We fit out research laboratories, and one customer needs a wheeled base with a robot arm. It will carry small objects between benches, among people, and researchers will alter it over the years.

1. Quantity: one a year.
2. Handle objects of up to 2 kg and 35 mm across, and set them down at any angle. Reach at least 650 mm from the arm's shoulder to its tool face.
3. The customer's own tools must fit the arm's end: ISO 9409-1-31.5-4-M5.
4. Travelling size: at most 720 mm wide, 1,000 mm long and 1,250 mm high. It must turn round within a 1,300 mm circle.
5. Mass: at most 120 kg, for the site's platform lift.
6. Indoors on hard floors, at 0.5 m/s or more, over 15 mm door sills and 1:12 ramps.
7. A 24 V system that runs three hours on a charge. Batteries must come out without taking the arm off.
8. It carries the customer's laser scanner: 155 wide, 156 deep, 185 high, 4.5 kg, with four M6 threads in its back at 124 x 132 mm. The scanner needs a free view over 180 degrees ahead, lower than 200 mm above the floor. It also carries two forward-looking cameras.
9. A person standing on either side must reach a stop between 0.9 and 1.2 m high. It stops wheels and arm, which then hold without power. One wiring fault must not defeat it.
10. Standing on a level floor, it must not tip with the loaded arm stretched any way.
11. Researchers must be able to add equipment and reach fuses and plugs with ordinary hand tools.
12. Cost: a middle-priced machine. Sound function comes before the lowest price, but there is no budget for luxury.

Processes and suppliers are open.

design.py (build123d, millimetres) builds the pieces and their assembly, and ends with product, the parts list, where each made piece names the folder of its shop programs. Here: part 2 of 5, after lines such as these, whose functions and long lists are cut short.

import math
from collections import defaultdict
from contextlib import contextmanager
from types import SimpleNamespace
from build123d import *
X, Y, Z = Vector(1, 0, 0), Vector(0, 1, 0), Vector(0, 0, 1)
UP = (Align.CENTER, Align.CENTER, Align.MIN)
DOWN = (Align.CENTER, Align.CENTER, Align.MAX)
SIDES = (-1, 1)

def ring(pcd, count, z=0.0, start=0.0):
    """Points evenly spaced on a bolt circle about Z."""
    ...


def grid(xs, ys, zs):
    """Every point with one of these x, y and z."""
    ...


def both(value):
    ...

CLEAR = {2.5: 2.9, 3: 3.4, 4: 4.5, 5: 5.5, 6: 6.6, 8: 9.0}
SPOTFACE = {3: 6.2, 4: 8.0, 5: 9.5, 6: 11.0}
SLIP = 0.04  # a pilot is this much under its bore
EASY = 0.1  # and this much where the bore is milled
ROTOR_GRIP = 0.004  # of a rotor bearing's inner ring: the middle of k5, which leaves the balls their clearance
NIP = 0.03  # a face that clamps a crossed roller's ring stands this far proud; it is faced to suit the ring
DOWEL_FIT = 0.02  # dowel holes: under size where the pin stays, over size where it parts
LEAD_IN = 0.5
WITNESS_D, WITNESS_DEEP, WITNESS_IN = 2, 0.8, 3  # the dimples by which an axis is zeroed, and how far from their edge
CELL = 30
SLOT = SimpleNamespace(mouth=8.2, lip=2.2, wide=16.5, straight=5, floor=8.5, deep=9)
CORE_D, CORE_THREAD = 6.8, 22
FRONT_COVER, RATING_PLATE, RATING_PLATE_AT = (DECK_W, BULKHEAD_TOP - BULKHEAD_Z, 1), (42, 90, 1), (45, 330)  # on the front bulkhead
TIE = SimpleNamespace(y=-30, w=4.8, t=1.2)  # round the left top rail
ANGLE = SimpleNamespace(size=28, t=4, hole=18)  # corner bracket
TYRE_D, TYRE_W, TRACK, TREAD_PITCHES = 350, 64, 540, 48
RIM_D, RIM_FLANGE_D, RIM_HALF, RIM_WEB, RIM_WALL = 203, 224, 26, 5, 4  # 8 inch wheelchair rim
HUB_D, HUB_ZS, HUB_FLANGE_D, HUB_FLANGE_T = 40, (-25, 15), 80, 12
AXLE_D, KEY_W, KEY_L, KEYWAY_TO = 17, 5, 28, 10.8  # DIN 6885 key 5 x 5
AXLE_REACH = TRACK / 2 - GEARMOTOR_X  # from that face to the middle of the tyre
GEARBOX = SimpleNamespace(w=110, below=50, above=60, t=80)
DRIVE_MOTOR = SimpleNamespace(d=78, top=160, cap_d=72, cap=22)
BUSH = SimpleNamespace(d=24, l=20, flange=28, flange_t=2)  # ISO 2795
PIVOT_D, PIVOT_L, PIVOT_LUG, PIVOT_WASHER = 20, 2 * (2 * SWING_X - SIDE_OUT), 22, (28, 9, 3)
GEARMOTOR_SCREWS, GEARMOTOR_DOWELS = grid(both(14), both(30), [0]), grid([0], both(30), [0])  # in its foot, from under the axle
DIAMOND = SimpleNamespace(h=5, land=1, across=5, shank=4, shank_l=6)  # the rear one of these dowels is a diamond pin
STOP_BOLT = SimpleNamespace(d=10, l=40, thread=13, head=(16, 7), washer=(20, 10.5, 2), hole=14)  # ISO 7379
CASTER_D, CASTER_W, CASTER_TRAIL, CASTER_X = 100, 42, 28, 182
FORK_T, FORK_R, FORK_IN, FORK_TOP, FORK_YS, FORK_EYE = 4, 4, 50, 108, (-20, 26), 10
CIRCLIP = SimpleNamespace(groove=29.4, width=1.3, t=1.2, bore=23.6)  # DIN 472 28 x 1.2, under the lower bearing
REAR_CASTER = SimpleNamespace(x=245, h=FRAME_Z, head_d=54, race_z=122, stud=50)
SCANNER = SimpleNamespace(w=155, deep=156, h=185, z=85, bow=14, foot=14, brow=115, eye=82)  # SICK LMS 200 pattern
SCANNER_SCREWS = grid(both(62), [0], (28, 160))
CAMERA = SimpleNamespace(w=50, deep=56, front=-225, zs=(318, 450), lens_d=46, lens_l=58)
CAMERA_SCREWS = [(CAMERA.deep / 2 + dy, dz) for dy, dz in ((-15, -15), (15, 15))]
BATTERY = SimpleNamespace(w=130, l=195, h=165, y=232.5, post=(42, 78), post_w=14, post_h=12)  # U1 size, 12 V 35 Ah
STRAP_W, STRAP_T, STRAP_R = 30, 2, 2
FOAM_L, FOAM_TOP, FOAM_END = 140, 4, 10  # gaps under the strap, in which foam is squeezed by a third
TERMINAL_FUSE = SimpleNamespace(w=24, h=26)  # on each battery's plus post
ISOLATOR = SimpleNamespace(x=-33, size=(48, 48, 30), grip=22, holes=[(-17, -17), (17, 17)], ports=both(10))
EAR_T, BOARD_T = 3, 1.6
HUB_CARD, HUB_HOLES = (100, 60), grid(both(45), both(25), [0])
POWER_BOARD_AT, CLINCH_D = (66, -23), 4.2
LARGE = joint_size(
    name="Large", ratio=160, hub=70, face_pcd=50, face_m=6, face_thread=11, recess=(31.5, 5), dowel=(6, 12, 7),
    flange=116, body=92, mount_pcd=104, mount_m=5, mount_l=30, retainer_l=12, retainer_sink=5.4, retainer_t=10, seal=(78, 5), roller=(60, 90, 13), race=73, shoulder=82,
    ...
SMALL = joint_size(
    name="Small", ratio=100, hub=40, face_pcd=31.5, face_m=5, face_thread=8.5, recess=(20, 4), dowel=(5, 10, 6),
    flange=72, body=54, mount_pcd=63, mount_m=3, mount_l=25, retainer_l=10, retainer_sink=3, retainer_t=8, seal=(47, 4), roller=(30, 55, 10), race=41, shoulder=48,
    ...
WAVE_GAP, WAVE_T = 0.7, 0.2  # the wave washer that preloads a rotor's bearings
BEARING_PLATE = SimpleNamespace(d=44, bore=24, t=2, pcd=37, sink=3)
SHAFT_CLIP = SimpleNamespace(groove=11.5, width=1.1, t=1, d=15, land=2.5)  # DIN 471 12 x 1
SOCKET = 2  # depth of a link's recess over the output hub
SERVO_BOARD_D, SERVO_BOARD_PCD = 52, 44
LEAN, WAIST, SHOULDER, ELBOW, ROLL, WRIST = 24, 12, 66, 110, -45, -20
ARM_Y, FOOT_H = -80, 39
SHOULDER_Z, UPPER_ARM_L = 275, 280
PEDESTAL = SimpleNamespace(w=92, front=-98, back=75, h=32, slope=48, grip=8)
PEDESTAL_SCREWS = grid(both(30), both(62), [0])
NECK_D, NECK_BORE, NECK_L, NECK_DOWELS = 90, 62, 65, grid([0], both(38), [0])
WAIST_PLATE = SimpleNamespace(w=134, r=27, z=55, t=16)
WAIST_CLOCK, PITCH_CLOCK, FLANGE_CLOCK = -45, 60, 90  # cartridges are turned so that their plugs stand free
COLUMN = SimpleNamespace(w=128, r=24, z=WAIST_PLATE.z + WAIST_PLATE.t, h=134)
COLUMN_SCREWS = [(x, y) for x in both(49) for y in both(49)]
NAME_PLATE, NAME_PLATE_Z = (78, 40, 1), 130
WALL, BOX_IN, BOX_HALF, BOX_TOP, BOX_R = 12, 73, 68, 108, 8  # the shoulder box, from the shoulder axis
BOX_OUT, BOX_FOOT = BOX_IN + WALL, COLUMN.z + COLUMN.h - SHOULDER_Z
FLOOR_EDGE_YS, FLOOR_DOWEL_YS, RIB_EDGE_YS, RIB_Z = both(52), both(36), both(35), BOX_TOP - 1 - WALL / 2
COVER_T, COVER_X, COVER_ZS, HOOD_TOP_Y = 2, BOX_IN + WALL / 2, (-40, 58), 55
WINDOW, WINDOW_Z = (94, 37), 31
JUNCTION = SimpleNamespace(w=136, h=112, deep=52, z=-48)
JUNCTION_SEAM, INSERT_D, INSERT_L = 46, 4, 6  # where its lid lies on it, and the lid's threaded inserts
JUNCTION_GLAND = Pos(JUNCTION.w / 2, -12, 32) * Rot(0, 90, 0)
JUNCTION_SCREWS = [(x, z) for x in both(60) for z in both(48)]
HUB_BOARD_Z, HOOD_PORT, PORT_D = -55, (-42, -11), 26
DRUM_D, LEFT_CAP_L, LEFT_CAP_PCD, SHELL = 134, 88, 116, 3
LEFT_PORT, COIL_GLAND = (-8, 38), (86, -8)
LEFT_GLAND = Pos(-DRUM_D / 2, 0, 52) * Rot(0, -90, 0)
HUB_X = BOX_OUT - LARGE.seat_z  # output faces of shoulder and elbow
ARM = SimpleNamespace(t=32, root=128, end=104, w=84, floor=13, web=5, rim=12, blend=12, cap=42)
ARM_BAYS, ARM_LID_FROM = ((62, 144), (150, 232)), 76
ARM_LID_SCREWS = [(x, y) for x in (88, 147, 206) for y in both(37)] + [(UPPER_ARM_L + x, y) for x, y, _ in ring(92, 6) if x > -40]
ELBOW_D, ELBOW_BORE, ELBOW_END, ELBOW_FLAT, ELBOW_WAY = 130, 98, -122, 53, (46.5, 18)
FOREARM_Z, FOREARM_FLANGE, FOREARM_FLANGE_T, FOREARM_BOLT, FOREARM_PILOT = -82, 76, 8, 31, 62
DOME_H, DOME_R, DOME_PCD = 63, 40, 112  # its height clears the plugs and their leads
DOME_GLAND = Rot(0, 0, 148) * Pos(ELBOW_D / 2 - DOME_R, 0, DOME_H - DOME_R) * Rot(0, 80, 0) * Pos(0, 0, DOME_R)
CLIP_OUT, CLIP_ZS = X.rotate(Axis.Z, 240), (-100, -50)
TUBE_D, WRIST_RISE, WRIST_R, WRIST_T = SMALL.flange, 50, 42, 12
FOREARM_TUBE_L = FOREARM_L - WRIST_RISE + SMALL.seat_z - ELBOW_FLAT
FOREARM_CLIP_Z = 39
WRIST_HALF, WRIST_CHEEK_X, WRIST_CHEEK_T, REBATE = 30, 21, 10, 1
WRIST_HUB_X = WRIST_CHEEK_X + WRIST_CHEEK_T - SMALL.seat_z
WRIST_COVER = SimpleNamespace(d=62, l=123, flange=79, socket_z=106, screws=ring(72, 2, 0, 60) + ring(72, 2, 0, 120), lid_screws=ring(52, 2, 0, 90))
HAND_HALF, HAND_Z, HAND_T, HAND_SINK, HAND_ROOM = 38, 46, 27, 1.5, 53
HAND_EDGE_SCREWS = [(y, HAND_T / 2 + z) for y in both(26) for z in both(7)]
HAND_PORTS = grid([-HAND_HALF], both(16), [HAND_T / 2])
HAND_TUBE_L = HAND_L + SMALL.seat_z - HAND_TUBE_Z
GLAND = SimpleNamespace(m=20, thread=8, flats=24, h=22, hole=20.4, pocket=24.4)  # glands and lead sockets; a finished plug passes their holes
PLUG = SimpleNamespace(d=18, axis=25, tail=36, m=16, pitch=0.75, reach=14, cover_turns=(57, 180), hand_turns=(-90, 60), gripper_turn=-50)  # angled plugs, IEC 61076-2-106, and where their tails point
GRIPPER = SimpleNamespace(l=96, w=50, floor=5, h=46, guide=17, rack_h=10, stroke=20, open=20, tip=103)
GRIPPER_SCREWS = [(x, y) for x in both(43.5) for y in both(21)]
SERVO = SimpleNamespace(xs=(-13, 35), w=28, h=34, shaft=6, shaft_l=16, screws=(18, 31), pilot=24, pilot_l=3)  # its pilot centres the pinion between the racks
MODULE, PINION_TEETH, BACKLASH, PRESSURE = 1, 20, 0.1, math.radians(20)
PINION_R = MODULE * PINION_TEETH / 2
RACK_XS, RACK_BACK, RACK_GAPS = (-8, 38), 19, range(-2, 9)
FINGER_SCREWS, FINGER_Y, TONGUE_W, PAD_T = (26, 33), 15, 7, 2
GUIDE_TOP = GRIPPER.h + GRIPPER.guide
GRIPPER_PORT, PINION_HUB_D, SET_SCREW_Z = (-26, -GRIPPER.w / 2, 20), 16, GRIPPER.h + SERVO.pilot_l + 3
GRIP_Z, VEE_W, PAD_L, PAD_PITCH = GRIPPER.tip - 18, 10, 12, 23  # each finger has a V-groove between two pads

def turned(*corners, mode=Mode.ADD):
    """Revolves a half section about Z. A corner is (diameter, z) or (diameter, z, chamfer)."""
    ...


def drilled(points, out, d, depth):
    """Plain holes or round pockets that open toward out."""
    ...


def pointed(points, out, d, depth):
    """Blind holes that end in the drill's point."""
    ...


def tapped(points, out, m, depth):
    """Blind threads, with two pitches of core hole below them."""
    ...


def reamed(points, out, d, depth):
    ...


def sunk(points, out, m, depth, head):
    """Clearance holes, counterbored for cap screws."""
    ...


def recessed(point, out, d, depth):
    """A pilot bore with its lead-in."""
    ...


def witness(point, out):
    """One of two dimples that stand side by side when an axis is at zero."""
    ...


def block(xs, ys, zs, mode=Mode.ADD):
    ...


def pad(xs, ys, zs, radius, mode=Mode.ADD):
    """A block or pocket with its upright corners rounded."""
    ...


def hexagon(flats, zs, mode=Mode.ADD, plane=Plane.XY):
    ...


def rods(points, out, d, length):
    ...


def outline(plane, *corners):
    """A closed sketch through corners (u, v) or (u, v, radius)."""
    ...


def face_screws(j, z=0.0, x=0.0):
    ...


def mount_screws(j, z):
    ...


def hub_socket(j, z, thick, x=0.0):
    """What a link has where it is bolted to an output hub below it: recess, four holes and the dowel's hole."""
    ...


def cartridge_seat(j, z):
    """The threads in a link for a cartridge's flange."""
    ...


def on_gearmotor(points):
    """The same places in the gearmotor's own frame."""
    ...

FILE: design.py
def make_end_shield(j):
    outside, spigot, seat, floor, thick = j.body - 0.5, j.stator[0], j.rear_seat, j.rear_z - j.ball[2] + NIP * j.located, j.rear_z - j.brake_z
    with BuildPart() as shield:
        turned((seat, j.rear_z, LEAD_IN), (spigot, j.rear_z, LEAD_IN), (spigot, j.shield_z), (outside, j.shield_z), (outside, j.brake_z, LEAD_IN),
               (j.lip_d, j.brake_z), (j.lip_d, floor), (seat, floor))
        drilled(ring(j.stack_pcd, 6, j.brake_z, 30), -Z, CLEAR[j.stack_m], thick)
        drilled(ring(j.brake_pcd, 2, j.brake_z, 90), -Z, j.brake_m, thick)
        drilled([(-j.lead_r, 0, j.brake_z)], -Z, j.sleeve[0], thick)
        if j.located:
            sunk(ring(BEARING_PLATE.pcd, 3, j.brake_z), -Z, 3, thick, BEARING_PLATE.sink + EASY)
        if not j.board_on_brake:
            drilled(ring(SERVO_BOARD_PCD, 3, j.brake_z), -Z, 3, thick)
    return shield.part


def make_bearing_plate():
    """Clamps the outer ring of a large joint's rear bearing into the end shield."""
    p = BEARING_PLATE
    with BuildPart() as plate:
        Cylinder(p.d / 2, p.t, align=UP)
        block((-p.d, -p.pcd / 2), both(p.d), (0, p.t), Mode.SUBTRACT)  # the motor's leads pass here
        drilled([(0, 0, 0)], -Z, p.bore, p.t)
        drilled(ring(p.pcd, 3), -Z, 3, p.t)
    return plate.part


def make_rotor_shaft(j):
    nose, seat, body, collar, tail = j.wave_bore - SLIP / 2, j.ball[0] + ROTOR_GRIP, j.rotor_bore - SLIP, j.rotor_bore + 3, j.tail_d - SLIP
    inner, outer, end = j.front_z - j.ball[2], j.rear_z - j.ball[2], j.wave_z - 0.3  # ends short, so that the screw clamps the wave generator
    c, heel = SHAFT_CLIP, outer - SHAFT_CLIP.land * j.located
    with BuildPart() as shaft:
        turned((0, end), (nose, end, 0.3), (nose, j.front_z), (seat, j.front_z, 0.3), (seat, inner), (body, inner), (body, j.rotor_z + 2), (collar, j.rotor_z + 2), (collar, j.rotor_z),
               (body, j.rotor_z), (body, j.rear_z, 0.3), (seat, j.rear_z), (seat, heel, 0.3), (tail, heel), (tail, j.tail_z, 0.3), (0, j.tail_z))
        if j.located:
            turned((c.groove, outer), (c.d, outer), (c.d, outer - c.width), (c.groove, outer - c.width), mode=Mode.SUBTRACT)
        block((j.wave_bore / 2 - j.flat, j.wave_bore), both(j.wave_bore), (j.wave_z, j.front_z + 1), Mode.SUBTRACT)  # drives the wave generator
        block((j.tail_d / 2 - j.flat, j.tail_d), both(j.tail_d), (j.brake_z, j.tail_z), Mode.SUBTRACT)  # drives the brake disc
        tapped([(0, 0, end)], Z, j.wave_m, 2 * j.wave_m + 0.5)
        drilled([(0, 0, j.tail_z)], -Z, j.magnet[0] + 0.1, j.magnet[1])
    return shaft.part


def make_servo_board():
    with BuildPart() as board:
        Cylinder(SERVO_BOARD_D / 2, BOARD_T, align=UP)
        drilled(ring(SERVO_BOARD_PCD, 3), -Z, 3.2, BOARD_T)
        pad((-SERVO_BOARD_D, 6 - SERVO_BOARD_D / 2), both(4), (0, BOARD_T), 2, Mode.SUBTRACT)  # motor and brake leads come round here
    return board.part


def make_card(size, holes):
    """The bare power board or hub board."""
    with BuildPart() as board:
        pad(both(size[0] / 2), both(size[1] / 2), (0, BOARD_T), 3)
        drilled(holes, -Z, 3.2, BOARD_T)
    return board.part


# ================================================================ pedestal and waist
FOOT = Pos(0, 0, FOOT_H) * Rot(0, -LEAN, 0)  # the arm's foot on the pedestal


def make_pedestal():
    p, slope = PEDESTAL, Plane(FOOT)
    rise = p.w / 2 * math.tan(math.radians(LEAN))
    on_slope = lambda points: [slope.from_local_coords(point) for point in points]
    with BuildPart() as pedestal:
        block(both(p.w / 2), (p.front, p.back), (0, p.h))
        block(both(p.w / 2), both(p.slope), (0, p.h), Mode.SUBTRACT)
        extrude(outline(Plane.XZ, (-p.w / 2, 0), (p.w / 2, 0), (p.w / 2, FOOT_H + rise), (-p.w / 2, FOOT_H - rise)), p.slope, both=True)
        extrude(outline(Plane.XZ.offset(-p.front), (-38, 6, 3.5), (38, 6, 3.5), (38, 27, 3.5), (-38, 27, 3.5)), 14, dir=Y, mode=Mode.SUBTRACT)
        tapped(PEDESTAL_SCREWS, -Z, 8, 15)
        drilled(on_slope(face_screws(LARGE)), slope.z_dir, CLEAR[6], p.grip)
        drilled(on_slope(face_screws(LARGE, -p.grip)), slope.z_dir, 12, 60)
        reamed(on_slope(NECK_DOWELS), slope.z_dir, LARGE.dowel[0] - DOWEL_FIT, LARGE.dowel[2])
    return pedestal.part


def make_neck():
    top, (pin, pin_l, pin_in) = NECK_L - SOCKET, LARGE.dowel
    with BuildPart() as neck:
        turned((NECK_BORE, 0, LEAD_IN), (NECK_D, 0, LEAD_IN), (NECK_D, NECK_L, LEAD_IN), (LARGE.hub, NECK_L, LEAD_IN), (LARGE.hub, top), (30, top), (30, top - 11), (NECK_BORE, top - 11))
        drilled(face_screws(LARGE, top), Z, CLEAR[6], 11)
        drilled([(LARGE.face_pcd / 2, 0, top)], Z, pin + DOWEL_FIT, 11)
        reamed(NECK_DOWELS, -Z, pin + DOWEL_FIT, pin_l - pin_in + 1)
        witness((0, NECK_D / 2, WAIST_PLATE.z - WITNESS_IN), Y)
    return neck.part


def make_waist_plate():
    p = WAIST_PLATE
    seat = NECK_L - SOCKET - LARGE.nose_z - p.z
    with BuildPart() as plate:
        pad(both(p.w / 2), both(p.w / 2), (0, p.t), p.r)
        drilled([(0, 0, 0)], -Z, NECK_D + 3, p.t)
        recessed((0, 0, p.t), Z, LARGE.flange, p.t - seat)
        with Locations(Rot(0, 0, WAIST_CLOCK)):
            drilled(mount_screws(LARGE, 0), -Z, LARGE.mount_m, seat)
        sunk(COLUMN_SCREWS, -Z, 6, p.t, 6)
        witness((0, (NECK_D + 3) / 2 + WITNESS_IN, 0), -Z)
    return plate.part


def make_column():
    c = COLUMN
    with BuildPart() as column:
        pad(both(c.w / 2), both(c.w / 2), (0, c.h), c.r)
        recessed((0, 0, 0), -Z, LARGE.flange + 0.4, c.h)
        for z, out in ((0, -Z), (c.h, Z)):
            tapped([(x, y, z) for x, y in COLUMN_SCREWS], out, 6, 16)
    return column.part


def make_name_plate(size=NAME_PLATE):
    with BuildPart() as plate:
        pad(both(size[0] / 2), both(size[1] / 2), (0, size[2]), 2)
    return plate.part


def make_front_cover():
    return make_name_plate(FRONT_COVER)


def make_rating_plate():
    return make_name_plate(RATING_PLATE)


# ================================================================ shoulder box
def make_shoulder_floor():
    with BuildPart() as floor:
        block(both(BOX_IN), both(BOX_HALF), (0, WALL))
        drilled([(0, 0, 0)], -Z, 104, WALL)
        sunk([(x, y, WALL) for x, y in COLUMN_SCREWS], Z, 6, WALL, 6)
        for side in SIDES:
            tapped(grid([side * BOX_IN], FLOOR_EDGE_YS, [WALL / 2]), X * side, 6, 15)
            reamed(grid([side * BOX_IN], FLOOR_DOWEL_YS, [WALL / 2]), X * side, LARGE.dowel[0] - DOWEL_FIT, LARGE.dowel[2])
    return floor.part


def make_cross_rib():
    with BuildPart() as rib:
        block(both(BOX_IN), both(48), both(WALL / 2))
        pad(both(50), both(30), both(WALL / 2), 12, Mode.SUBTRACT)
        for side in SIDES:
            tapped(grid([side * BOX_IN], RIB_EDGE_YS, [0]), X * side, 6, 15)
    return rib.part


def cheek_screws(z):
    return grid([BOX_FOOT + WALL / 2], FLOOR_EDGE_YS, [z]) + grid([RIB_Z], RIB_EDGE_YS, [z])


def cheek_plate():
    """What both cheeks share. X runs up the column from the shoulder axis, Y toward the front, Z to the right."""
    extrude(outline(Plane.XY, (BOX_FOOT, -BOX_HALF), (BOX_TOP, -BOX_HALF), (BOX_TOP, BOX_HALF, BOX_R + 0.5), (BOX_FOOT, BOX_HALF)), WALL)
    drilled(cheek_screws(0), -Z, CLEAR[6], WALL)
    drilled(grid([BOX_FOOT + WALL / 2], FLOOR_DOWEL_YS, [0]), -Z, LARGE.dowel[0] + DOWEL_FIT, WALL)
    for side in SIDES:
        tapped(grid(COVER_ZS, [side * BOX_HALF], [WALL / 2]), Y * side, 4, 9.5)
    tapped([(BOX_TOP, -HOOD_TOP_Y, WALL / 2)], X, 4, 9.5)


def make_right_cheek():
    collar = HUB_X + LARGE.nose_z - BOX_IN
    with BuildPart() as cheek:
        cheek_plate()
        rods([(0, 0, WALL)], Z, DRUM_D, collar - WALL)
        drilled([(0, 0, collar)], Z, LARGE.flange + 2, collar - WALL)
        recessed((0, 0, WALL), Z, LARGE.body, WALL)
        drilled(mount_screws(LARGE, 0), -Z, LARGE.mount_m, WALL)
        witness((-DRUM_D / 2, 0, collar - WITNESS_IN), -X)
    return cheek.part


def make_left_cheek():
    with BuildPart() as cheek:
        cheek_plate()
        drilled([(0, 0, 0)], -Z, 8, WALL)  # the bus capacitor's stud
        recessed((*LEFT_PORT, WALL), Z, PORT_D, WALL)
        drilled([COIL_GLAND], -Z, GLAND.m, WALL)  # M20 x 1.5 gland
        drilled(ring(LEFT_CAP_PCD, 3), -Z, CLEAR[3] + 0.5, WALL)
    return cheek.part


def shell(d, length, edge, wall=SHELL):
    """A cup that is open at z = 0."""
    r = d / 2
    revolve(outline(Plane.XZ, (r, 0), (r, length, edge), (0, length), (0, length - wall), (r - wall, length - wall, max(edge - wall, 1)), (r - wall, 0)), Axis.Z)


def gland_seat(at, deep):
    """A flat boss in a curved wall, with the hole for a gland or socket, and a hexagon pocket that keeps its nut from turning."""
    seat = Plane(at)
    rods([seat.origin], -seat.z_dir, GLAND.m + 13, deep)
    hexagon(GLAND.pocket, (-SHELL, -SHELL - deep), Mode.SUBTRACT, seat)
    drilled([seat.origin], seat.z_dir, GLAND.hole, SHELL)


def make_left_cap():
    bosses = ring(LEFT_CAP_PCD, 3)
    with BuildPart() as cap:
        shell(DRUM_D - 4, LEFT_CAP_L, 7)
        turned((DRUM_D - 8, 0), (DRUM_D, 0), (DRUM_D, 16, 1), (DRUM_D - 8, 16))
        rods(bosses, Z, 11, 20)
        pointed(bosses, -Z, 2.8, 16)
        gland_seat(LEFT_GLAND, 8)
    return cap.part


def cover_screws(y):
    return grid(both(COVER_X), [y], COVER_ZS)


def junction_screws(y):
    return [(x, y, JUNCTION.z + z) for x, z in JUNCTION_SCREWS]


def make_hood():
    """Front and top of the shoulder box; a tongue below closes the junction box."""
    front, t, low = -BOX_HALF - COVER_T, COVER_T, JUNCTION.z - JUNCTION.h / 2
    w, h = WINDOW[0] / 2, WINDOW[1] / 2
    with BuildPart() as hood:
        extrude(outline(Plane.YZ, (front, low), (front + t, low), (front + t, BOX_TOP, BOX_R), (BOX_HALF + t, BOX_TOP), (BOX_HALF + t, BOX_TOP + t), (front, BOX_TOP + t, BOX_R + t)), BOX_OUT, both=True)
        for side in SIDES:
            block((side * JUNCTION.w / 2, side * BOX_OUT), (front, 0), (low, BOX_FOOT), Mode.SUBTRACT)
        extrude(outline(Plane.XZ, (-w, WINDOW_Z - h, 2), (w, WINDOW_Z - h, 2), (w, WINDOW_Z + h, 2), (-w, WINDOW_Z + h, 2)), -front, mode=Mode.SUBTRACT)
        drilled(cover_screws(front), -Y, CLEAR[4], t)
        drilled(grid(both(COVER_X), [HOOD_TOP_Y], [BOX_TOP + t]), Z, CLEAR[4], t)
        drilled(junction_screws(front), -Y, CLEAR[3], t)
        drilled([(x, front, HUB_BOARD_Z + y) for x, y, _ in HUB_HOLES], -Y, CLINCH_D, t)
        drilled([(HOOD_PORT[0], front, HOOD_PORT[1])], -Y, PORT_D, t)
    return hood.part


def make_back_cover():
    with BuildPart() as cover:
        with BuildSketch(Plane.XZ):
            with Locations((0, (BOX_FOOT + BOX_TOP) / 2)):
                RectangleRounded(2 * BOX_OUT, BOX_TOP - BOX_FOOT - 1, 2)
            with Locations((0, 40)), GridLocations(0, 10, 1, 7):
                SlotOverall(100, 4, mode=Mode.SUBTRACT)
        extrude(amount=COVER_T, dir=Y)
        drilled(cover_screws(0), -Y, CLEAR[4], COVER_T)
    return cover.part


def make_pane():
    with BuildPart() as pane:
        pad(both(WINDOW[0] / 2 + 8), both(WINDOW[1] / 2 + 6), (0, 2), 3)
    return pane.part


def junction_bosses(zs):
    """The corner posts of the junction box and of its lid."""
    for x, y in JUNCTION_SCREWS:
        pad((x - math.copysign(5, x), math.copysign(JUNCTION.w / 2 - 1.5, x)), (y - math.copysign(5, y), math.copysign(JUNCTION.h / 2 - 1.5, y)), zs, 3)


def junction_corners(z):
    return [(x, y, z) for x, y in JUNCTION_SCREWS]


def make_junction_box():
    """Four walls that stay on the hood, at z = 0; Y is up."""
    b, zs = JUNCTION, (0, JUNCTION_SEAM)
    with BuildPart() as box:
        pad(both(b.w / 2), both(b.h / 2), zs, 5)
        pad(both(b.w / 2 - SHELL), both(b.h / 2 - SHELL), zs, 2, Mode.SUBTRACT)
        junction_bosses(zs)
        pointed(junction_corners(0), -Z, 2.3, 11)
        drilled(junction_corners(JUNCTION_SEAM), Z, INSERT_D, INSERT_L + 1)
        drilled([JUNCTION_GLAND.position], X, GLAND.hole, SHELL)
    return box.part


def make_junction_lid():
    """Comes off from outside, and lays the hub board's fuses and plugs open."""
    b, inside, wall = JUNCTION, (JUNCTION_SEAM, JUNCTION.deep - SHELL), JUNCTION.h / 2 - SHELL
    with BuildPart() as lid:
        pad(both(b.w / 2), both(b.h / 2), (JUNCTION_SEAM, b.deep), 5)
        fillet(lid.edges().group_by(Axis.Z)[-1], 3)
        pad(both(b.w / 2 - SHELL), both(wall - 2), inside, 2, Mode.SUBTRACT)
        junction_bosses(inside)
        for side in SIDES:  # lips that find the box
            block(both(JUNCTION_SCREWS[-1][0] - 5.3), (side * (wall - 2), side * (wall - 0.3)), (JUNCTION_SEAM - 2, JUNCTION_SEAM))
        sunk(junction_corners(b.deep), Z, 3, b.deep - JUNCTION_SEAM, 3)
    return lid.part


# ================================================================ upper arm, elbow and forearm
def arm_outline(grow=0.0):
    with BuildSketch() as sketch:
        Circle(ARM.root / 2 + grow)
        with Locations((UPPER_ARM_L, 0)):
            Circle(ARM.end / 2 + grow)
        Rectangle(UPPER_ARM_L, ARM.w + 2 * grow, align=(Align.MIN, Align.CENTER))
        fillet([v for v in sketch.vertices() if abs(abs(v.Y) - ARM.w / 2 - grow) < 0.01], ARM.blend - grow)
    return sketch.sketch


def cap_screws(r):
    return [((0, side * r, ARM.t / 2), Y * side) for side in SIDES]


def make_upper_arm():
    """X runs from the shoulder to the elbow; z = 0 is the face toward both."""
    with BuildPart() as arm:
        extrude(arm_outline(), ARM.t)
        for x, d in ((0, ARM.root), (UPPER_ARM_L, ARM.end)):
            drilled([(x, 0, ARM.t)], Z, d - 2 * ARM.rim, ARM.t - ARM.floor)
            hub_socket(LARGE, 0, ARM.floor, x)
        for bay in ARM_BAYS:
            pad(bay, both(ARM.w / 2 - 10), (ARM.web, ARM.t), 10, Mode.SUBTRACT)
        tapped([(x, y, ARM.t) for x, y in ARM_LID_SCREWS], Z, 4, 9.5)
        for point, out in cap_screws(ARM.root / 2):
            tapped([point], out, 4, 8.2)
        witness((UPPER_ARM_L + ARM.end / 2, 0, WITNESS_IN), X)
    return arm.part


def make_arm_lid():
    with BuildPart() as lid:
        extrude(arm_outline(), COVER_T)
        block((-ARM.root, ARM_LID_FROM), both(ARM.root), (0, COVER_T), Mode.SUBTRACT)
        drilled(ARM_LID_SCREWS, -Z, CLEAR[4], COVER_T)
    return lid.part


def make_shoulder_cap():
    wall = (DRUM_D - ARM.root) / 2 - 0.4
    with BuildPart() as cap:
        shell(DRUM_D, ARM.cap, 3, wall)
        turned((ARM.root - 10, ARM.t), (DRUM_D - 2, ARM.t), (DRUM_D - 2, ARM.t + 3), (ARM.root - 10, ARM.t + 3))
        block((0, DRUM_D), both(ARM.w / 2 + 5), (0, ARM.t), Mode.SUBTRACT)
        for point, out in cap_screws(DRUM_D / 2):
            rods([Vector(point) - out * 3], out, 10, 3)
            drilled([point], out, CLEAR[4], 4)
        witness((-DRUM_D / 2, 0, WITNESS_IN), -X)
    return cap.part


def forearm_screws():
    return grid([ELBOW_FLAT], both(FOREARM_BOLT), [FOREARM_Z + v for v in both(FOREARM_BOLT)])


def dome_screws(z):
    return ring(DOME_PCD, 3, z, 60)


def clip_seats():
    return [(CLIP_OUT * (ELBOW_D / 2) + Z * z, CLIP_OUT) for z in CLIP_ZS]


def make_elbow_drum():
    """Shares the elbow cartridge's origin; the forearm leaves along X."""
    j, step = LARGE, LARGE.seat_z - 16
    with BuildPart() as drum:
        turned((j.flange + 1, j.nose_z, LEAD_IN), (ELBOW_D, j.nose_z, 1), (ELBOW_D, ELBOW_END, LEAD_IN), (ELBOW_BORE, ELBOW_END, LEAD_IN), (ELBOW_BORE, step), (j.body, step),
               (j.body, j.seat_z, LEAD_IN), (j.flange + 1, j.seat_z))
        block((ELBOW_FLAT, ELBOW_D), both(ELBOW_D), (ELBOW_END, FOREARM_Z + FOREARM_FLANGE / 2 + 1), Mode.SUBTRACT)
        recessed((ELBOW_FLAT, 0, FOREARM_Z), X, FOREARM_PILOT, 20)
        drilled([(*ELBOW_WAY, ELBOW_END)], -Z, 8, 20)  # an open groove, in which the forearm's lead is laid
        cartridge_seat(j, j.seat_z)
        tapped(forearm_screws(), X, 5, 9.5)
        tapped(dome_screws(ELBOW_END), -Z, 4, 9.5)
        for point, out in clip_seats():
            tapped([point], out, 5, 9)
        witness(((j.flange + 1) / 2 + WITNESS_IN, 0, j.nose_z), Z)
    return drum.part


def make_elbow_dome():
    """Open at z = 0; X points along the forearm."""
    with BuildPart() as dome:
        shell(ELBOW_D, DOME_H, DOME_R)
        rods(dome_screws(0), Z, 14, DOME_H)
        revolve(outline(Plane.XZ, (0, 0), (ELBOW_D / 2, 0), (ELBOW_D / 2, DOME_H, DOME_R), (0, DOME_H)), Axis.Z, mode=Mode.INTERSECT)
        drilled(dome_screws(0), -Z, CLEAR[4], 8)
        drilled(dome_screws(DOME_H), Z, 8.5, DOME_H - 8)
        gland_seat(DOME_GLAND, 8)
    return dome.part


def make_forearm():
    j, pilot, length = SMALL, FOREARM_PILOT - EASY, FOREARM_TUBE_L
    with BuildPart() as tube:
        pad(both(FOREARM_FLANGE / 2), both(FOREARM_FLANGE / 2), (0, FOREARM_FLANGE_T), 7)
        drilled([(0, 0, 0)], -Z, TUBE_D - 4, FOREARM_FLANGE_T)
        turned((j.body + 2, -2.5), (pilot, -2.5, LEAD_IN), (pilot, 0), (TUBE_D, 0), (TUBE_D, length, LEAD_IN), (j.body, length, LEAD_IN), (j.body, length - 20), (j.body + 2, length - 20))
        drilled(grid(both(FOREARM_BOLT), both(FOREARM_BOLT), [0]), -Z, CLEAR[5], FOREARM_FLANGE_T)
        drilled([(0, TUBE_D / 2, FOREARM_CLIP_Z)], Y, 5, TUBE_D / 2)
        cartridge_seat(j, length)
    return tube.part

# ================================================================ wrist
def wrist_ear(foot, half, straight, thick):
    """A cheek that is round about the wrist axis and runs on to its foot at x = foot, straight for the last stretch."""
    way, reach = math.copysign(1, foot), math.hypot(abs(foot) - straight, half)
    touch = math.atan2(half, abs(foot) - straight) + math.acos(WRIST_R / reach)
    side = [(foot, half), (foot - way * straight, half), (way * WRIST_R * math.cos(touch), WRIST_R * math.sin(touch))]
    with BuildSketch() as sketch:
        with BuildLine():
            Polyline(*[(x, -y) for x, y in side[::-1]], *side)
            ThreePointArc(side[-1], (-way * WRIST_R, 0), (side[-1][0], -side[-1][1]))
        make_face()
    extrude(sketch.sketch, thick, dir=Z)


def make_wrist_cheek():
    """An angle in one piece: the ear carries the pitch cartridge, and the foot is bolted to the forearm's hub."""
    foot = -WRIST_RISE - SOCKET
    hub = Plane((foot, 0, -WRIST_CHEEK_X), x_dir=Z, z_dir=X)
    with BuildPart() as cheek:
        wrist_ear(foot, WRIST_HALF, WRIST_T, WRIST_CHEEK_T)
        block((foot, foot + WRIST_T), both(WRIST_HALF), (-WRIST_CHEEK_X, 0))
        rods([hub.origin], X, 2 * WRIST_HALF, WRIST_T)
        with Locations(Location(hub)):
            hub_socket(SMALL, 0, WRIST_T)
            drilled(face_screws(SMALL, WRIST_T), Z, SPOTFACE[5], 5)
        recessed((0, 0, WRIST_CHEEK_T), Z, SMALL.body, WRIST_CHEEK_T)
        drilled(mount_screws(SMALL, 0) + WRIST_COVER.screws, -Z, 3, WRIST_CHEEK_T)
        witness((foot + WITNESS_IN, 0, WRIST_CHEEK_T), Z)
    return cheek.part


def cover_sockets():
    """The seats in the wrist cover for the lead that comes in and the one that goes on."""
    return [Location(Plane((side * WRIST_COVER.d / 2, 0, WRIST_COVER.socket_z), x_dir=Y, z_dir=X * side)) for side in SIDES]


def make_wrist_cover():
    """Open at its far end, where the board is plugged in."""
    c, bore = WRIST_COVER, WRIST_COVER.d - 5
    bosses = [(x, y, c.l) for x, y, _ in c.lid_screws]
    with BuildPart() as cover:
        turned((bore, 0, LEAD_IN), (c.flange, 0), (c.flange, SHELL), (c.d, SHELL), (c.d, c.l), (bore, c.l))
        drilled(c.screws, -Z, CLEAR[3], SHELL)
        rods(bosses, -Z, 8, 14)
        pointed(bosses, Z, 2.3, 11)
        for seat in cover_sockets():
            gland_seat(seat, 7)
    return cover.part


def make_wrist_lid():
    with BuildPart() as lid:
        Cylinder(WRIST_COVER.d / 2, COVER_T, align=UP)
        drilled(WRIST_COVER.lid_screws, -Z, CLEAR[3], COVER_T)
    return lid.part


PITCH_WITNESS = -X.rotate(Axis.Z, PITCH_CLOCK)


def hand_cheek_screws(z):
    return [(HAND_Z + x, y, z) for y, x in HAND_EDGE_SCREWS]


def make_hand_cheek():
    foot = HAND_Z + HAND_T
    with BuildPart() as cheek:
        wrist_ear(foot, HAND_HALF, HAND_T, WRIST_T)
        block((HAND_Z, foot), both(WRIST_R), (0, REBATE), Mode.SUBTRACT)
        hub_socket(SMALL, 0, WRIST_T)
        drilled(face_screws(SMALL, WRIST_T), Z, SPOTFACE[5], 5)
        drilled(hand_cheek_screws(0), -Z, CLEAR[5], WRIST_T)
        witness(PITCH_WITNESS * WRIST_R + Z * WITNESS_IN, PITCH_WITNESS)
    return cheek.part


def hand_screws(z):
    return ring(SMALL.mount_pcd, 4, z)


def make_hand_base():
    edge = WRIST_HUB_X - SOCKET + REBATE
    with BuildPart() as base:
        extrude(outline(Plane.XY, (-HAND_HALF, -HAND_HALF, 6), (edge, -HAND_HALF), (edge, HAND_HALF), (-HAND_HALF, HAND_HALF, 6)), HAND_T)
        recessed((0, 0, HAND_T), Z, TUBE_D, HAND_SINK)
        pad(both(HAND_ROOM / 2), both(HAND_ROOM / 2), (3, HAND_T), 10, Mode.SUBTRACT)  # room for the leads behind their plugs
        drilled(HAND_PORTS, -X, GLAND.m, 22)  # M20 x 1.5 lead sockets
        sunk(hand_screws(0), -Z, 4, HAND_T, 4.5)
        tapped([(edge, y, z) for y, z in HAND_EDGE_SCREWS], X, 5, 15.5)
    return base.part


def make_hand_tube():
    j, outside, length = SMALL, TUBE_D - SLIP, HAND_TUBE_L
    with BuildPart() as tube:
        turned((j.body + 2, 0), (outside, 0, LEAD_IN), (outside, length, LEAD_IN), (j.body, length, LEAD_IN), (j.body, length - 20), (j.body + 2, length - 20))
        tapped(hand_screws(0), -Z, 4, 10.5)
        cartridge_seat(j, length)
    return tube.part


# ================================================================ gripper
def make_gripper_body():
    g = GRIPPER
    with BuildPart() as body:
        pad(both(g.l / 2), both(g.w / 2), (-SOCKET, g.h), 4)
        pad(both(g.l / 2 - 9), both(g.w / 2 - 4), (g.floor, g.h), 8, Mode.SUBTRACT)
        hub_socket(SMALL, -SOCKET, g.floor + SOCKET)
        tapped([(x, y, g.h) for x, y in GRIPPER_SCREWS], Z, 3, 10)
        drilled([GRIPPER_PORT], -Y, GLAND.m, 9)  # M20 x 1.5 lead socket
        witness((0, -g.w / 2, WITNESS_IN), -Y)
    return body.part


def make_rack_guide():
    g, floor = GRIPPER, GUIDE_TOP - GRIPPER.rack_h
    with BuildPart() as guide:
        pad(both(g.l / 2), both(g.w / 2), (g.h, GUIDE_TOP), 4)
        for s in SIDES:
            pad((s * (RACK_XS[0] - g.stroke - 3), s * (RACK_XS[1] + 3)), (s * (PINION_R - MODULE - 0.05), s * (RACK_BACK + 0.05)), (floor, GUIDE_TOP), 3, Mode.SUBTRACT)
        recessed((0, 0, g.h), -Z, SERVO.pilot, g.guide)
        sunk(grid(SERVO.screws, [0], [GUIDE_TOP]), Z, 3, g.guide, g.rack_h)
        drilled([(x, y, GUIDE_TOP) for x, y in GRIPPER_SCREWS], Z, CLEAR[3], g.guide)
    return guide.part


def tongue(side, travel, play):
    """The finger's tongue, or the slot that it runs in."""
    first, last = FINGER_SCREWS[0] - travel, FINGER_SCREWS[1]
    with BuildSketch(Plane.XY.offset(GUIDE_TOP - 0.1)) as sketch, Locations((side * (first + last) / 2, side * FINGER_Y)):
        SlotOverall(last - first + TONGUE_W, TONGUE_W + play)
    return sketch.sketch


def make_guide_cover():
    with BuildPart() as cover:
        pad(both(GRIPPER.l / 2), both(GRIPPER.w / 2), (GUIDE_TOP, GUIDE_TOP + COVER_T), 4)
        for side in SIDES:
            extrude(tongue(side, GRIPPER.stroke, 0.5), 2 * COVER_T, mode=Mode.SUBTRACT)  # its ends stop the finger
        drilled([(x, y, GUIDE_TOP) for x, y in GRIPPER_SCREWS], -Z, CLEAR[3], COVER_T)
    return cover.part


def make_rack():
    pitch, top, slope = math.pi * MODULE, GUIDE_TOP - 0.1, math.tan(PRESSURE)
    root, mouth = (pitch / 4 + BACKLASH / 2 + depth * MODULE * slope for depth in (-1.25, 1))
    tip_y, root_y = PINION_R - MODULE, PINION_R + 1.25 * MODULE
    with BuildPart() as rack:
        block(RACK_XS, (tip_y, RACK_BACK), (GUIDE_TOP - GRIPPER.rack_h + 0.02, top))
        with BuildSketch(Plane.XY.offset(top)), Locations(*[(k * pitch, 0) for k in RACK_GAPS]):
            Polygon((-mouth, tip_y), (mouth, tip_y), (root, root_y), (-root, root_y), align=None)
        extrude(amount=-GRIPPER.rack_h, mode=Mode.SUBTRACT)
        drilled(grid(FINGER_SCREWS, [FINGER_Y], [top]), Z, 3, GRIPPER.rack_h)
    return rack.part


def make_pinion():
    base, root, tip = PINION_R * math.cos(PRESSURE), PINION_R - 1.25 * MODULE, PINION_R + MODULE
    involute = lambda r: math.tan(math.acos(base / r)) - math.acos(base / r)
    half = lambda r: (math.pi * MODULE / 2 - BACKLASH) / (2 * PINION_R) + involute(PINION_R) - involute(max(r, base))
    polar = lambda r, a: (r * math.cos(a), r * math.sin(a))
    step, low, high = 2 * math.pi / PINION_TEETH, GUIDE_TOP - GRIPPER.rack_h + 1.5, GRIPPER.h + SERVO.shaft_l
    with BuildPart() as pinion:
        with BuildSketch(Plane.XY.offset(low)):
            with BuildLine():
                for k in range(PINION_TEETH):
                    for side in SIDES:
                        Line(*[polar(r, k * step + side * half(r)) for r in (root, base)])
                        ThreePointArc(*[polar(r, k * step + side * half(r)) for r in (base, PINION_R, tip)])
                    RadiusArc(polar(tip, k * step - half(tip)), polar(tip, k * step + half(tip)), -tip)
                    RadiusArc(polar(root, k * step + half(root)), polar(root, (k + 1) * step - half(root)), -root)
            make_face()
        extrude(amount=high - low, dir=Z)
        rods([(0, 0, low)], -Z, PINION_HUB_D, low - GRIPPER.h - SERVO.pilot_l - 0.5)
        drilled([(0, 0, high)], Z, SERVO.shaft, SERVO.shaft_l)
        for out in (X, Y):  # two set screws, the first on the shaft's flat
            drilled([out * PINION_HUB_D / 2 + Z * SET_SCREW_Z], out, 3, PINION_HUB_D / 2)
    return pinion.part


def make_finger():
    face, foot = GRIPPER.open + PAD_T, GUIDE_TOP + COVER_T + 0.3
    with BuildPart() as finger:
        block((face, RACK_XS[1]), (-9, RACK_BACK + 1), (foot, foot + 7))
        extrude(outline(Plane.XZ, (face, foot), (RACK_XS[1], foot), (RACK_XS[1], foot + 7), (face + 5, GRIPPER.tip, 2), (face, GRIPPER.tip)), 9, both=True)
        extrude(outline(Plane.XZ, (face, GRIP_Z - VEE_W / 2), (face + VEE_W / 2, GRIP_Z), (face, GRIP_Z + VEE_W / 2)), 9, both=True, mode=Mode.SUBTRACT)
        extrude(tongue(1, 0, 0), COVER_T + 0.4)
        drilled(grid(FINGER_SCREWS, [FINGER_Y], [foot + 7]), Z, CLEAR[3], 12)
    return finger.part


def make_finger_pad():
    with BuildPart() as rubber:
        pad(both(PAD_L / 2), both(9), (0, PAD_T), 2)
    return rubber.part


# ================================================================ bought parts
def make_ring(outside, bore, zs):
    """A washer, seal, bearing ring, stator or rotor."""
    with BuildPart() as part:
        turned((bore, zs[0]), (outside, zs[0]), (outside, zs[1]), (bore, zs[1]))
    return part.part


def make_cap_screw(m, length):
    head, key = {2.5: (4.5, 2), 3: (5.5, 2.5), 4: (7, 3), 5: (8.5, 4), 6: (10, 5), 8: (13, 6)}[m]
    with BuildPart() as screw:
        turned((0, -length), (m, -length, 0.1 * m), (m, 0), (head, 0), (head, m, 0.08 * m), (0, m))
        hexagon(key, (0.45 * m, m), Mode.SUBTRACT)
    return screw.part


def make_button_screw(m, length):
    head, high, key = {3: (5.7, 1.65, 2), 4: (7.6, 2.2, 2.5), 5: (9.5, 2.75, 3), 6: (10.5, 3.3, 4), 8: (14, 4.4, 5)}[m]
    with BuildPart() as screw:
        with BuildSketch(Plane.XZ):
            with BuildLine():
                Polyline((0.62 * key, high), (0, high), (0, -length), (0.4 * m, -length), (m / 2, 0.1 * m - length), (m / 2, 0), (head / 2, 0), (head / 2, 0.15 * high))
                RadiusArc((head / 2, 0.15 * high), (0.62 * key, high), -0.6 * head)
            make_face()
        revolve(axis=Axis.Z)
        hexagon(key, (0.4 * high, high), Mode.SUBTRACT)
    return screw.part


def make_tapping_screw(d, length):
    head, high = {2.9: (5.5, 2.4), 3.5: (6.6, 2.9)}[d]
    with BuildPart() as screw:
        turned((0, -length), (0.2 * d, -length), (d, 0.8 * d - length), (d, 0), (head, 0), (head, high, 0.4 * high), (0, high))
        for turn in (0, 90):
            with Locations(Pos(0, 0, high) * Rot(0, 0, turn)):
                Box(0.5 * head, 0.7, high, mode=Mode.SUBTRACT)
    return screw.part


def make_set_screw(m, length):
    with BuildPart() as screw:
        turned((0, -length), (m, -length, 0.12 * m), (m, 0), (0, 0))
        hexagon(m / 2, (-m / 2, 0), Mode.SUBTRACT)
    return screw.part


def make_lock_nut(m):
    flats, high, top = {6: (10, 5.2, 7.2), 8: (13, 6.8, 9.2), 12: (18, 10.8, 14.4)}[m]
    with BuildPart() as nut:
        hexagon(flats, (0, high))
        turned((0, high), (0.94 * flats, high), (0.94 * flats, top, 1), (0, top))
        drilled([(0, 0, top)], Z, m, top)
    return nut.part


def make_pin(d, length):
    """A dowel or a disc magnet."""
    with BuildPart() as pin:
        turned((0, 0), (d, 0, 0.1 * min(d, length)), (d, length, 0.1 * min(d, length)), (0, length))
    return pin.part


def make_diamond_pin():
    """Its origin is under its head, which bears on two lands and so locates along X only."""
    p, d = DIAMOND, LARGE.dowel[0]
    half = [(d / 2, p.land / 2), (0, p.across / 2), (-d / 2, p.land / 2)]
    with BuildPart() as pin:
        turned((0, -p.shank_l), (p.shank, -p.shank_l, LEAD_IN), (p.shank, 0), (d, 0), (d, p.h, LEAD_IN), (0, p.h))
        with BuildSketch():
            Circle(d)
            Polygon(*half, *[(-x, -y) for x, y in half], align=None, mode=Mode.SUBTRACT)
        extrude(amount=p.h, mode=Mode.SUBTRACT)
    return pin.part


def make_slot_nut():
    """Its origin is on the profile's face; it slides along X."""
    half = [(3.9, -0.6), (3.9, -SLOT.lip), (7.5, -SLOT.lip), (7.5, -4.6), (5, -7)]
    with BuildPart() as nut:
        extrude(outline(Plane.YZ, *half, *[(-y, z) for y, z in half[::-1]]), 8, both=True)
        drilled([(0, 0, 0)], Z, 6, 7)
    return nut.part


def make_standoff(length):
    """M3 hexagon standoff with a stud below."""
    with BuildPart() as standoff:
        hexagon(5, (0, length))
        rods([(0, 0, 0)], -Z, 3, 4)
        drilled([(0, 0, length)], Z, 3, 6)
    return standoff.part


def make_gland(lead):
    """A gland in two halves, which close round a finished lead; drawn as one piece."""
    g = GLAND
    with BuildPart() as gland:
        turned((0, -g.thread), (g.m, -g.thread), (g.m, 5.5), (g.flats, 5.5), (g.flats, g.h - 5), (g.flats - 6, g.h), (0, g.h))
        hexagon(g.flats, (0, 4))
        drilled([(0, 0, g.h)], Z, lead + 0.2, g.h + g.thread)
    return gland.part


def make_lead_socket():
    g = GLAND
    with BuildPart() as socket:
        turned((0, -g.thread), (g.m, -g.thread, 1), (g.m, 0), (PLUG.m, 0), (PLUG.m, PLUG.reach, LEAD_IN), (0, PLUG.reach))
        hexagon(g.flats, (0, 4))
    return socket.part


def make_lead_plug():
    """Shares its socket's origin; the lead leaves along X."""
    p = PLUG
    with BuildPart() as plug:
        turned((p.m, 5), (p.d + 1, 5, LEAD_IN), (p.d + 1, 17, LEAD_IN), (p.d, 17), (p.d, p.axis + 9, 3), (0, p.axis + 9), (0, p.reach), (p.m, p.reach))
        rods([(0, 0, p.axis)], X, 14, p.tail - 8)
        rods([(0, 0, p.axis)], X, 10, p.tail)
    return plug.part


def make_circlip():
    c = CIRCLIP
    with BuildPart() as clip:
        turned((c.bore, -c.t), (c.groove, -c.t), (c.groove, 0), (c.bore, 0))
        rods(grid(both(5.5), [10.4], [0]), -Z, 5, c.t)
        drilled(grid(both(5.5), [10.4], [0]), Z, 2, c.t)
        block(both(3.5), (0, c.groove), both(c.t), Mode.SUBTRACT)
    return clip.part


def make_shaft_circlip():
    c, eyes = SHAFT_CLIP, grid(both(2.2), [7.2], [0])
    with BuildPart() as clip:
        turned((c.groove, -c.t), (c.d, -c.t), (c.d, 0), (c.groove, 0))
        rods(eyes, -Z, 3.2, c.t)
        drilled(eyes, Z, 1.7, c.t)
        block(both(0.5), (0, c.d), both(c.t), Mode.SUBTRACT)
    return clip.part


def make_corner_bracket():
    """Its origin is in the corner; one leg lies under z = 0, the other against x = 0."""
    a = ANGLE
    with BuildPart() as bracket:
        extrude(outline(Plane.XZ, (0, 0), (0, -a.size), (a.t, -a.size), (a.size, -a.t), (a.size, 0)), a.size / 2, both=True)
        block((a.t, a.size), both(a.size / 2 - 3), (-a.t, -a.size), Mode.SUBTRACT)
        drilled([(a.hole, 0, 0)], Z, CLEAR[6], a.t)
        drilled([(0, 0, -a.hole)], -X, CLEAR[6], a.t)
    return bracket.part


def make_grommet(size, radius, wall):
    """Lines an opening in a wall that lies under z = 0: a flange above, and a barb below."""
    grown = lambda by, zs, mode=Mode.ADD: pad(both(size[0] / 2 + by), both(size[1] / 2 + by), zs, radius + by, mode)
    with BuildPart() as grommet:
        grown(2.5, (0, 1.5))
        grown(0, (-wall, 0))
        grown(0.6, (-wall - 1.5, -wall))
        grown(-2, (-wall - 1.5, 1.5), Mode.SUBTRACT)
    return grommet.part


def make_sleeve(j):
    """Lines the hole for the motor's leads; its flange lies inside the motor."""
    hole, bore = j.sleeve
    with BuildPart() as sleeve:
        turned((bore, j.brake_z), (hole + 0.2, j.brake_z, 0.3), (hole + 0.2, j.rear_z), (hole + 2, j.rear_z), (hole + 2, j.rear_z + 1), (bore, j.rear_z + 1))
    return sleeve.part


def make_wave_washer(j):
    """Drawn 0.2 into the bearing's outer ring, on which it presses."""
    outside, rise = j.ball[1] - 0.4, WAVE_GAP + 0.2 - WAVE_T
    wave = [(outside * (k / 16 - 0.5), WAVE_GAP - rise * (1 - math.cos(math.pi * k / 4)) / 2) for k in range(17)]
    with BuildPart() as washer:
        extrude(outline(Plane.XZ, *wave, *[(x, z - WAVE_T) for x, z in wave[::-1]]), outside, both=True)
        turned((j.lip_d + 0.2, -1), (outside - 0.1, -1), (outside - 0.1, 1), (j.lip_d + 0.2, 1), mode=Mode.INTERSECT)
    return washer.part


def clip_eye(d):
    """Where a clip holds a lead of this diameter, from its screw."""
    return Vector(0, d / 2 + 10, d / 2 + 3)


def make_cable_clip(d):
    """A saddle with its screw at the origin; the lead runs along X."""
    eye = clip_eye(d)
    with BuildPart() as clip:
        pad(both(6), (-6, eye.Y + 1), (0, 3), 3)
        rods([eye - X * 6], X, d + 6, 12)
        drilled([eye + X * 6], X, d + 0.1, 12)
        drilled([(0, 0, 3)], Z, CLEAR[5], 3)
    return clip.part


def make_cable_tie():
    """Drawn closed round a 30 x 60 profile, with its head outside."""
    with BuildPart() as tie:
        pad(both(CELL / 2 + TIE.t), both(CELL + TIE.t), both(TIE.w / 2), 2 + TIE.t)
        pad(both(CELL / 2), both(CELL), both(TIE.w / 2), 2, Mode.SUBTRACT)
        block((CELL / 2, CELL / 2 + 6), (CELL - 14, CELL - 6), both(4))
    return tie.part


def make_end_cap(cells):
    with BuildPart() as cap:
        pad(both(CELL / 2), both(CELL * cells / 2), (-3, 0), 2)
        rods([(0, CELL * (k - (cells - 1) / 2), 0) for k in range(cells)], Z, CORE_D + 0.04, 8)  # ribbed pegs
    return cap.part


def make_tyre():
    r, half, bead, flange = TYRE_D / 2, TYRE_W / 2, RIM_HALF - RIM_WALL + 1, RIM_FLANGE_D / 2 + 1  # the rim halves squeeze each bead by 1
    seat = RIM_D / 2 - 2.5  # stretched onto the rim
    crown = 38  # radius of the tread across the tyre
    on_tread = lambda angle: Pos(r - crown, 0, 0) * Rot(0, -angle, 0) * Pos(crown, 0, 0)
    with BuildPart() as tyre:
        with BuildSketch(Plane.XZ):
            with BuildLine():
                shoulder = on_tread(46).position
                Polyline((flange, bead), (seat, bead), (seat, -bead), (flange, -bead))
                ThreePointArc((shoulder.X, shoulder.Z), (r, 0), (shoulder.X, -shoulder.Z))
                for side in SIDES:
                    ThreePointArc((flange, side * bead), (r - 32, side * half), (shoulder.X, side * shoulder.Z))
            make_face()
        revolve(axis=Axis.Z)
        rows = [(-36, 0.5), (-12, 0), (12, 0.5), (36, 0)]
        with Locations(*[Rot(0, 0, (k + shift) * 360 / TREAD_PITCHES) * on_tread(angle) * Rot(math.copysign(25, angle), 0, 0) for k in range(TREAD_PITCHES) for angle, shift in rows]):
            Box(5, 5, 15, mode=Mode.SUBTRACT)
        for angle in (-24, 0, 24):
            groove = on_tread(angle).position
            turned((2 * groove.X - 5.6, groove.Z - 1.25), (TYRE_D + 2, groove.Z - 1.25), (TYRE_D + 2, groove.Z + 1.25), (2 * groove.X - 5.6, groove.Z + 1.25), mode=Mode.SUBTRACT)
    return tyre.part


def make_gearmotor():
    """Its inner face is z = 0, the axle runs along Z and the motor stands along Y."""
    g, m = GEARBOX, DRIVE_MOTOR
    with BuildPart() as case:
        pad(both(g.w / 2), (-g.below, g.above), (0, g.t), 10)
        turned((0, g.t), (64, g.t), (50, g.t + 8), (0, g.t + 8))
        rods([(0, g.above, g.t / 2)], Y, m.d, m.top - g.above)
        block((-52, 52), (90, 104), (28, 52))  # brush caps and plug
        drilled([(0, 0, g.t + 8)], Z, 25.06, 56)
        drilled(on_gearmotor(GEARMOTOR_SCREWS), -Y, 8, 16)
        drilled(on_gearmotor(GEARMOTOR_DOWELS), -Y, LARGE.dowel[0] + DOWEL_FIT, 6)
    return case.part


def make_motor_cap():
    """The gearmotor's brake and encoder."""
    with BuildPart() as cap:
        turned((0, 0), (DRIVE_MOTOR.cap_d, 0), (DRIVE_MOTOR.cap_d, DRIVE_MOTOR.cap, 4), (44, DRIVE_MOTOR.cap), (44, DRIVE_MOTOR.cap + 14, 2), (0, DRIVE_MOTOR.cap + 14))
    return cap.part


def make_release_lever():
    with BuildPart() as lever:
        pad(both(6), (-56, -DRIVE_MOTOR.cap_d / 2), (4, 14), 0.5)
        pad(both(16), (-68, -52), (0, 18), 5)
    return lever.part


def make_axle():
    """The gearmotor's output shaft."""
    shoulder, end = (AXLE_REACH + z for z in HUB_ZS)
    with BuildPart() as axle:
        turned((0, GEARBOX.t - 48), (25, GEARBOX.t - 48), (25, shoulder), (AXLE_D - 0.02, shoulder), (AXLE_D - 0.02, end - 1, LEAD_IN), (12, end - 1), (12, end + 20, 1), (0, end + 20))
        block((KEYWAY_TO - 0.2 - KEY_W, AXLE_D), both(KEY_W / 2), (shoulder + 5, shoulder + 5 + KEY_L), Mode.SUBTRACT)
    return axle.part


def make_key():
    with BuildPart() as key:
        block((KEYWAY_TO - 0.2 - KEY_W, KEYWAY_TO - 0.2), both(KEY_W / 2), (5, 5 + KEY_L))
    return key.part


def make_caster_wheel():
    r, half = CASTER_D / 2, CASTER_W / 2
    side = [(6.03, half), (13, half), (15, half - 9), (28, half - 9), (31, half), (r, half, 17)]
    with BuildPart() as wheel:
        revolve(outline(Plane.XZ, *side, *[(c[0], -c[1], *c[2:]) for c in side[::-1]]), Axis.Z)
    return wheel.part


def make_caster_bush():
    """The inner races and spanner tube of the caster wheel."""
    half, face = FORK_IN / 2, CASTER_W / 2 + 0.05
    with BuildPart() as bush:
        turned((8, -half), (16, -half), (16, -face), (12, -face), (12, face), (16, face), (16, half), (8, half))
    return bush.part


def make_rear_caster_head():
    """The rear caster's upper race and stud. Its origin is on the floor."""
    c = REAR_CASTER
    with BuildPart() as head:
        turned((0, FORK_TOP), (20, FORK_TOP), (20, c.race_z), (c.head_d, c.race_z), (c.head_d, c.h, 5), (12, c.h), (12, c.h + c.stud, 1), (0, c.h + c.stud))
    return head.part


def make_rear_caster_fork():
    """Its lower race, fork and axle, drawn as one piece."""
    c, (front, back), half, axle_z = REAR_CASTER, FORK_YS, CASTER_W / 2 + 0.05, CASTER_D / 2
    with BuildPart() as fork:
        turned((0, FORK_TOP - FORK_T), (c.head_d - 2, FORK_TOP - FORK_T), (c.head_d - 2, c.race_z - 0.05, 2), (0, c.race_z - 0.05))
        block(both(half + FORK_T), FORK_YS, (FORK_TOP - FORK_T, FORK_TOP))
        drilled([(0, 0, c.race_z)], Z, 20.06, c.race_z - FORK_TOP + 0.05)
        eye = [(CASTER_TRAIL + y, axle_z - FORK_EYE, 8) for y in both(FORK_EYE)]
        for x in (half, -half - FORK_T):
            extrude(outline(Plane.YZ.offset(x), (front, FORK_TOP), (front, FORK_TOP - 14), *eye, (back, FORK_TOP)), FORK_T, dir=X)
        rods([(-half - 8, CASTER_TRAIL, axle_z)], X, 12, 2 * half + 16)
    return fork.part


def make_pivot_bush():
    """Its flange stands on z = 0."""
    b, bore, outside = BUSH, PIVOT_D + SLIP, BUSH.d + 2 * DOWEL_FIT
    with BuildPart() as bush:
        turned((bore, b.flange_t - b.l, 0.3), (outside, b.flange_t - b.l, LEAD_IN), (outside, 0), (b.flange, 0), (b.flange, b.flange_t), (bore, b.flange_t, 0.3))
    return bush.part


def make_stop_bolt():
    b, (head, high), tip = STOP_BOLT, STOP_BOLT.head, -STOP_BOLT.l - STOP_BOLT.thread
    with BuildPart() as bolt:
        turned((0, tip), (8, tip, 0.8), (8, -b.l), (b.d, -b.l), (b.d, 0), (head, 0), (head, high, 0.8), (0, high))
        hexagon(5, (3, high), Mode.SUBTRACT)
    return bolt.part


def scanner_plan(grow=0.0):
    s = SCANNER
    with BuildSketch() as plan_view:
        with BuildLine():
            Polyline((s.w / 2, s.bow - s.deep - grow), (s.w / 2, 0), (-s.w / 2, 0), (-s.w / 2, s.bow - s.deep - grow))
            ThreePointArc((-s.w / 2, s.bow - s.deep - grow), (0, -s.deep - grow), (s.w / 2, s.bow - s.deep - grow))
        make_face()
    return plan_view.sketch


def make_scanner():
    """Its origin is under the middle of its back."""
    s = SCANNER
    with BuildPart() as body:
        extrude(scanner_plan(), s.h, dir=Z)
        fillet(body.edges().filter_by(Axis.Z).group_by(Axis.Y)[0], 4)
        chamfer(body.edges().group_by(Axis.Z)[-1].sort_by(Axis.Y)[-1], 4)
        block(both(s.w), (-s.deep - 1, 22 - s.eye), (s.foot, s.brow), Mode.SUBTRACT)
        block(both(28), (-s.deep, 22 - s.deep), (s.h - 22, s.h), Mode.SUBTRACT)
        drilled(SCANNER_SCREWS, Y, 6, 10)
        rods([(s.w / 2, -30, s.h - 30)], X, 14, 8)  # power and data socket
    return body.part


def make_scanner_window():
    s = SCANNER
    with BuildPart() as window:
        turned((0, s.foot), (144, s.foot), (144, s.foot + 14, 3), (120, s.foot + 14), (110, s.foot + 8), (72, s.foot + 8), (72, s.foot + 30), (124, s.brow - 16), (136, s.brow - 12), (136, s.brow), (0, s.brow))
        block(both(s.w), (22, s.w), (0, s.h), Mode.SUBTRACT)
    return window.part


def make_window_screw():
    """Its head alone."""
    with BuildPart() as screw:
        turned((0, 0), (6, 0), (6, 2, 0.6), (0, 2))
        hexagon(2.5, (0.8, 2), Mode.SUBTRACT)
    return screw.part


def make_dirt_sensor():
    with BuildPart() as sensor:
        pad(both(7), both(2), (0, 8), 1)
    return sensor.part


def make_scanner_panel():
    """The sloping panel with the three indicator lamps."""
    with BuildPart() as panel:
        extrude(outline(Plane.YZ, (1, -22), (22, -22), (22, 0), (15, 0), (1, -18)), 28, both=True)
        rods(grid((-14, 0, 14), [9], [-9]), Vector(0, -18, 14), 6, 2.5)
    return panel.part


def make_scanner_plate():
    with BuildPart() as plate:
        extrude(scanner_plan(0.8), 28, dir=Z)
        extrude(scanner_plan(), 28, dir=Z, mode=Mode.SUBTRACT)
        block(both(52), (-2 * SCANNER.deep, 0), (0, 28), Mode.INTERSECT)
    return plate.part


def make_camera():
    """Its origin is on its front face, on the lens axis; it looks toward -Y."""
    c = CAMERA
    with BuildPart() as camera:
        block(both(c.w / 2), (0, c.deep), both(c.w / 2))
        fillet(camera.edges().filter_by(Axis.Y), 3)
        drilled([(0, 0, 0)], -Y, 25.4, 6)  # C-mount, 1"-32
        drilled([(-c.w / 2, y, z) for y, z in CAMERA_SCREWS], -X, 4, 8)
        rods([(0, c.deep, 0)], Y, 14, 10)
    return camera.part


def make_lens():
    d, length = CAMERA.lens_d, CAMERA.lens_l
    with BuildPart() as lens:
        turned((0, -4), (25.4, -4), (25.4, 0), (d + 2, 0), (d + 2, 5, 1), (d - 8, 5), (d - 8, 10), (d - 3, 10, 1), (d - 3, 22, 1), (d - 6, 22), (d - 6, 26), (d - 2, 26, 1), (d - 2, 40, 1), (d - 5, 40), (d - 5, 43),
               (d, 43, 1), (d, length, 1), (d - 5, length), (d - 10, length - 6), (0, length - 3))
    return lens.part


def make_battery():
    b = BATTERY
    with BuildPart() as battery:
        pad(both(b.w / 2), both(b.l / 2), (0, b.h), 5)
        for y in both(b.post[1]):
            block([b.post[0] + v for v in both(b.post_w / 2)], [y + v for v in both(b.post_w / 2)], (b.h, b.h + b.post_h))
    return battery.part


def make_battery_handle():
    """A bail that stands up over the battery's middle; drawn folded flat."""
    with BuildPart() as bail:
        pad((-60, 6), both(90), (0, 3), 5)
        pad((-46, 20), both(78), (0, 3), 5, Mode.SUBTRACT)
    return bail.part


def make_terminal_boot():
    grip, b = BATTERY.post_w / 2 - 0.3, BATTERY
    with BuildPart() as boot:
        pad(both(grip + 3), both(grip + 3), (0, b.post_h + 3), 3)
        block(both(grip), both(grip), (0, b.post_h), Mode.SUBTRACT)
        rods([(0, 0, b.post_h + 3)], Z, 12, 5)
        drilled([(0, 0, b.post_h + 8)], Z, 7.6, 8)
    return boot.part


def make_terminal_fuse():
    """Post clamp, fuse and cover, drawn as one piece."""
    f, b = TERMINAL_FUSE, BATTERY
    with BuildPart() as fuse:
        pad(both(f.w / 2), both(f.w / 2), (0, f.h - 4), 3)
        block(both(b.post_w / 2), both(b.post_w / 2), (0, b.post_h), Mode.SUBTRACT)
        rods([(0, 0, f.h)], -Z, 12, 4)
    return fuse.part


def make_isolator():
    """Its back lies on z = 0, and its knob points along Y."""
    w, high, deep = ISOLATOR.size
    with BuildPart() as switch:
        pad(both(w / 2), both(high / 2), (0, deep - 4), 3)
        rods(grid([0], ISOLATOR.ports, [deep]), -Z, 12, 4)
        rods([(0, high / 2, deep / 2)], Y, 20, 6)
        block(both(12), (high / 2 + 6, high / 2 + 20), [deep / 2 + z for z in both(4)])
        sunk([(x, y, deep) for x, y in ISOLATOR.holes], Z, 4, deep, deep - ISOLATOR.grip)
    return switch.part


def make_foam_strip(gap, length=FOAM_L):
    with BuildPart() as strip:
        block(both(STRAP_W / 2 - 2.5), both(length / 2), (0, 1.5 * gap))
    return strip.part


def unit_ports(unit):
    w, deep, h = unit.size
    return [(w * ((k + 0.5) / unit.ports - 0.5), deep / 2 - 10 if unit.fins else 0, h + 8) for k in range(unit.ports)]


def make_floor_unit(unit):
    """A cased unit on a base flange with two screw holes."""
    w, deep, h = unit.size
    reach = [max(size / 2, max(abs(ear[k]) for ear in unit.ears) + 7) for k, size in enumerate((w, deep))]
    with BuildPart() as case:
        pad(both(reach[0]), both(reach[1]), (0, EAR_T), 3)
        pad(both(w / 2), both(deep / 2), (0, h), 3)
        if unit.fins:
            with Locations((0, -20, h)), GridLocations((w - 10) / unit.fins, 0, unit.fins, 1):
                Box(5, deep, 8, align=DOWN, mode=Mode.SUBTRACT)
        rods(unit_ports(unit), -Z, 10, 8)
        drilled(unit.ears, -Z, CLEAR[5], EAR_T)
    return case.part
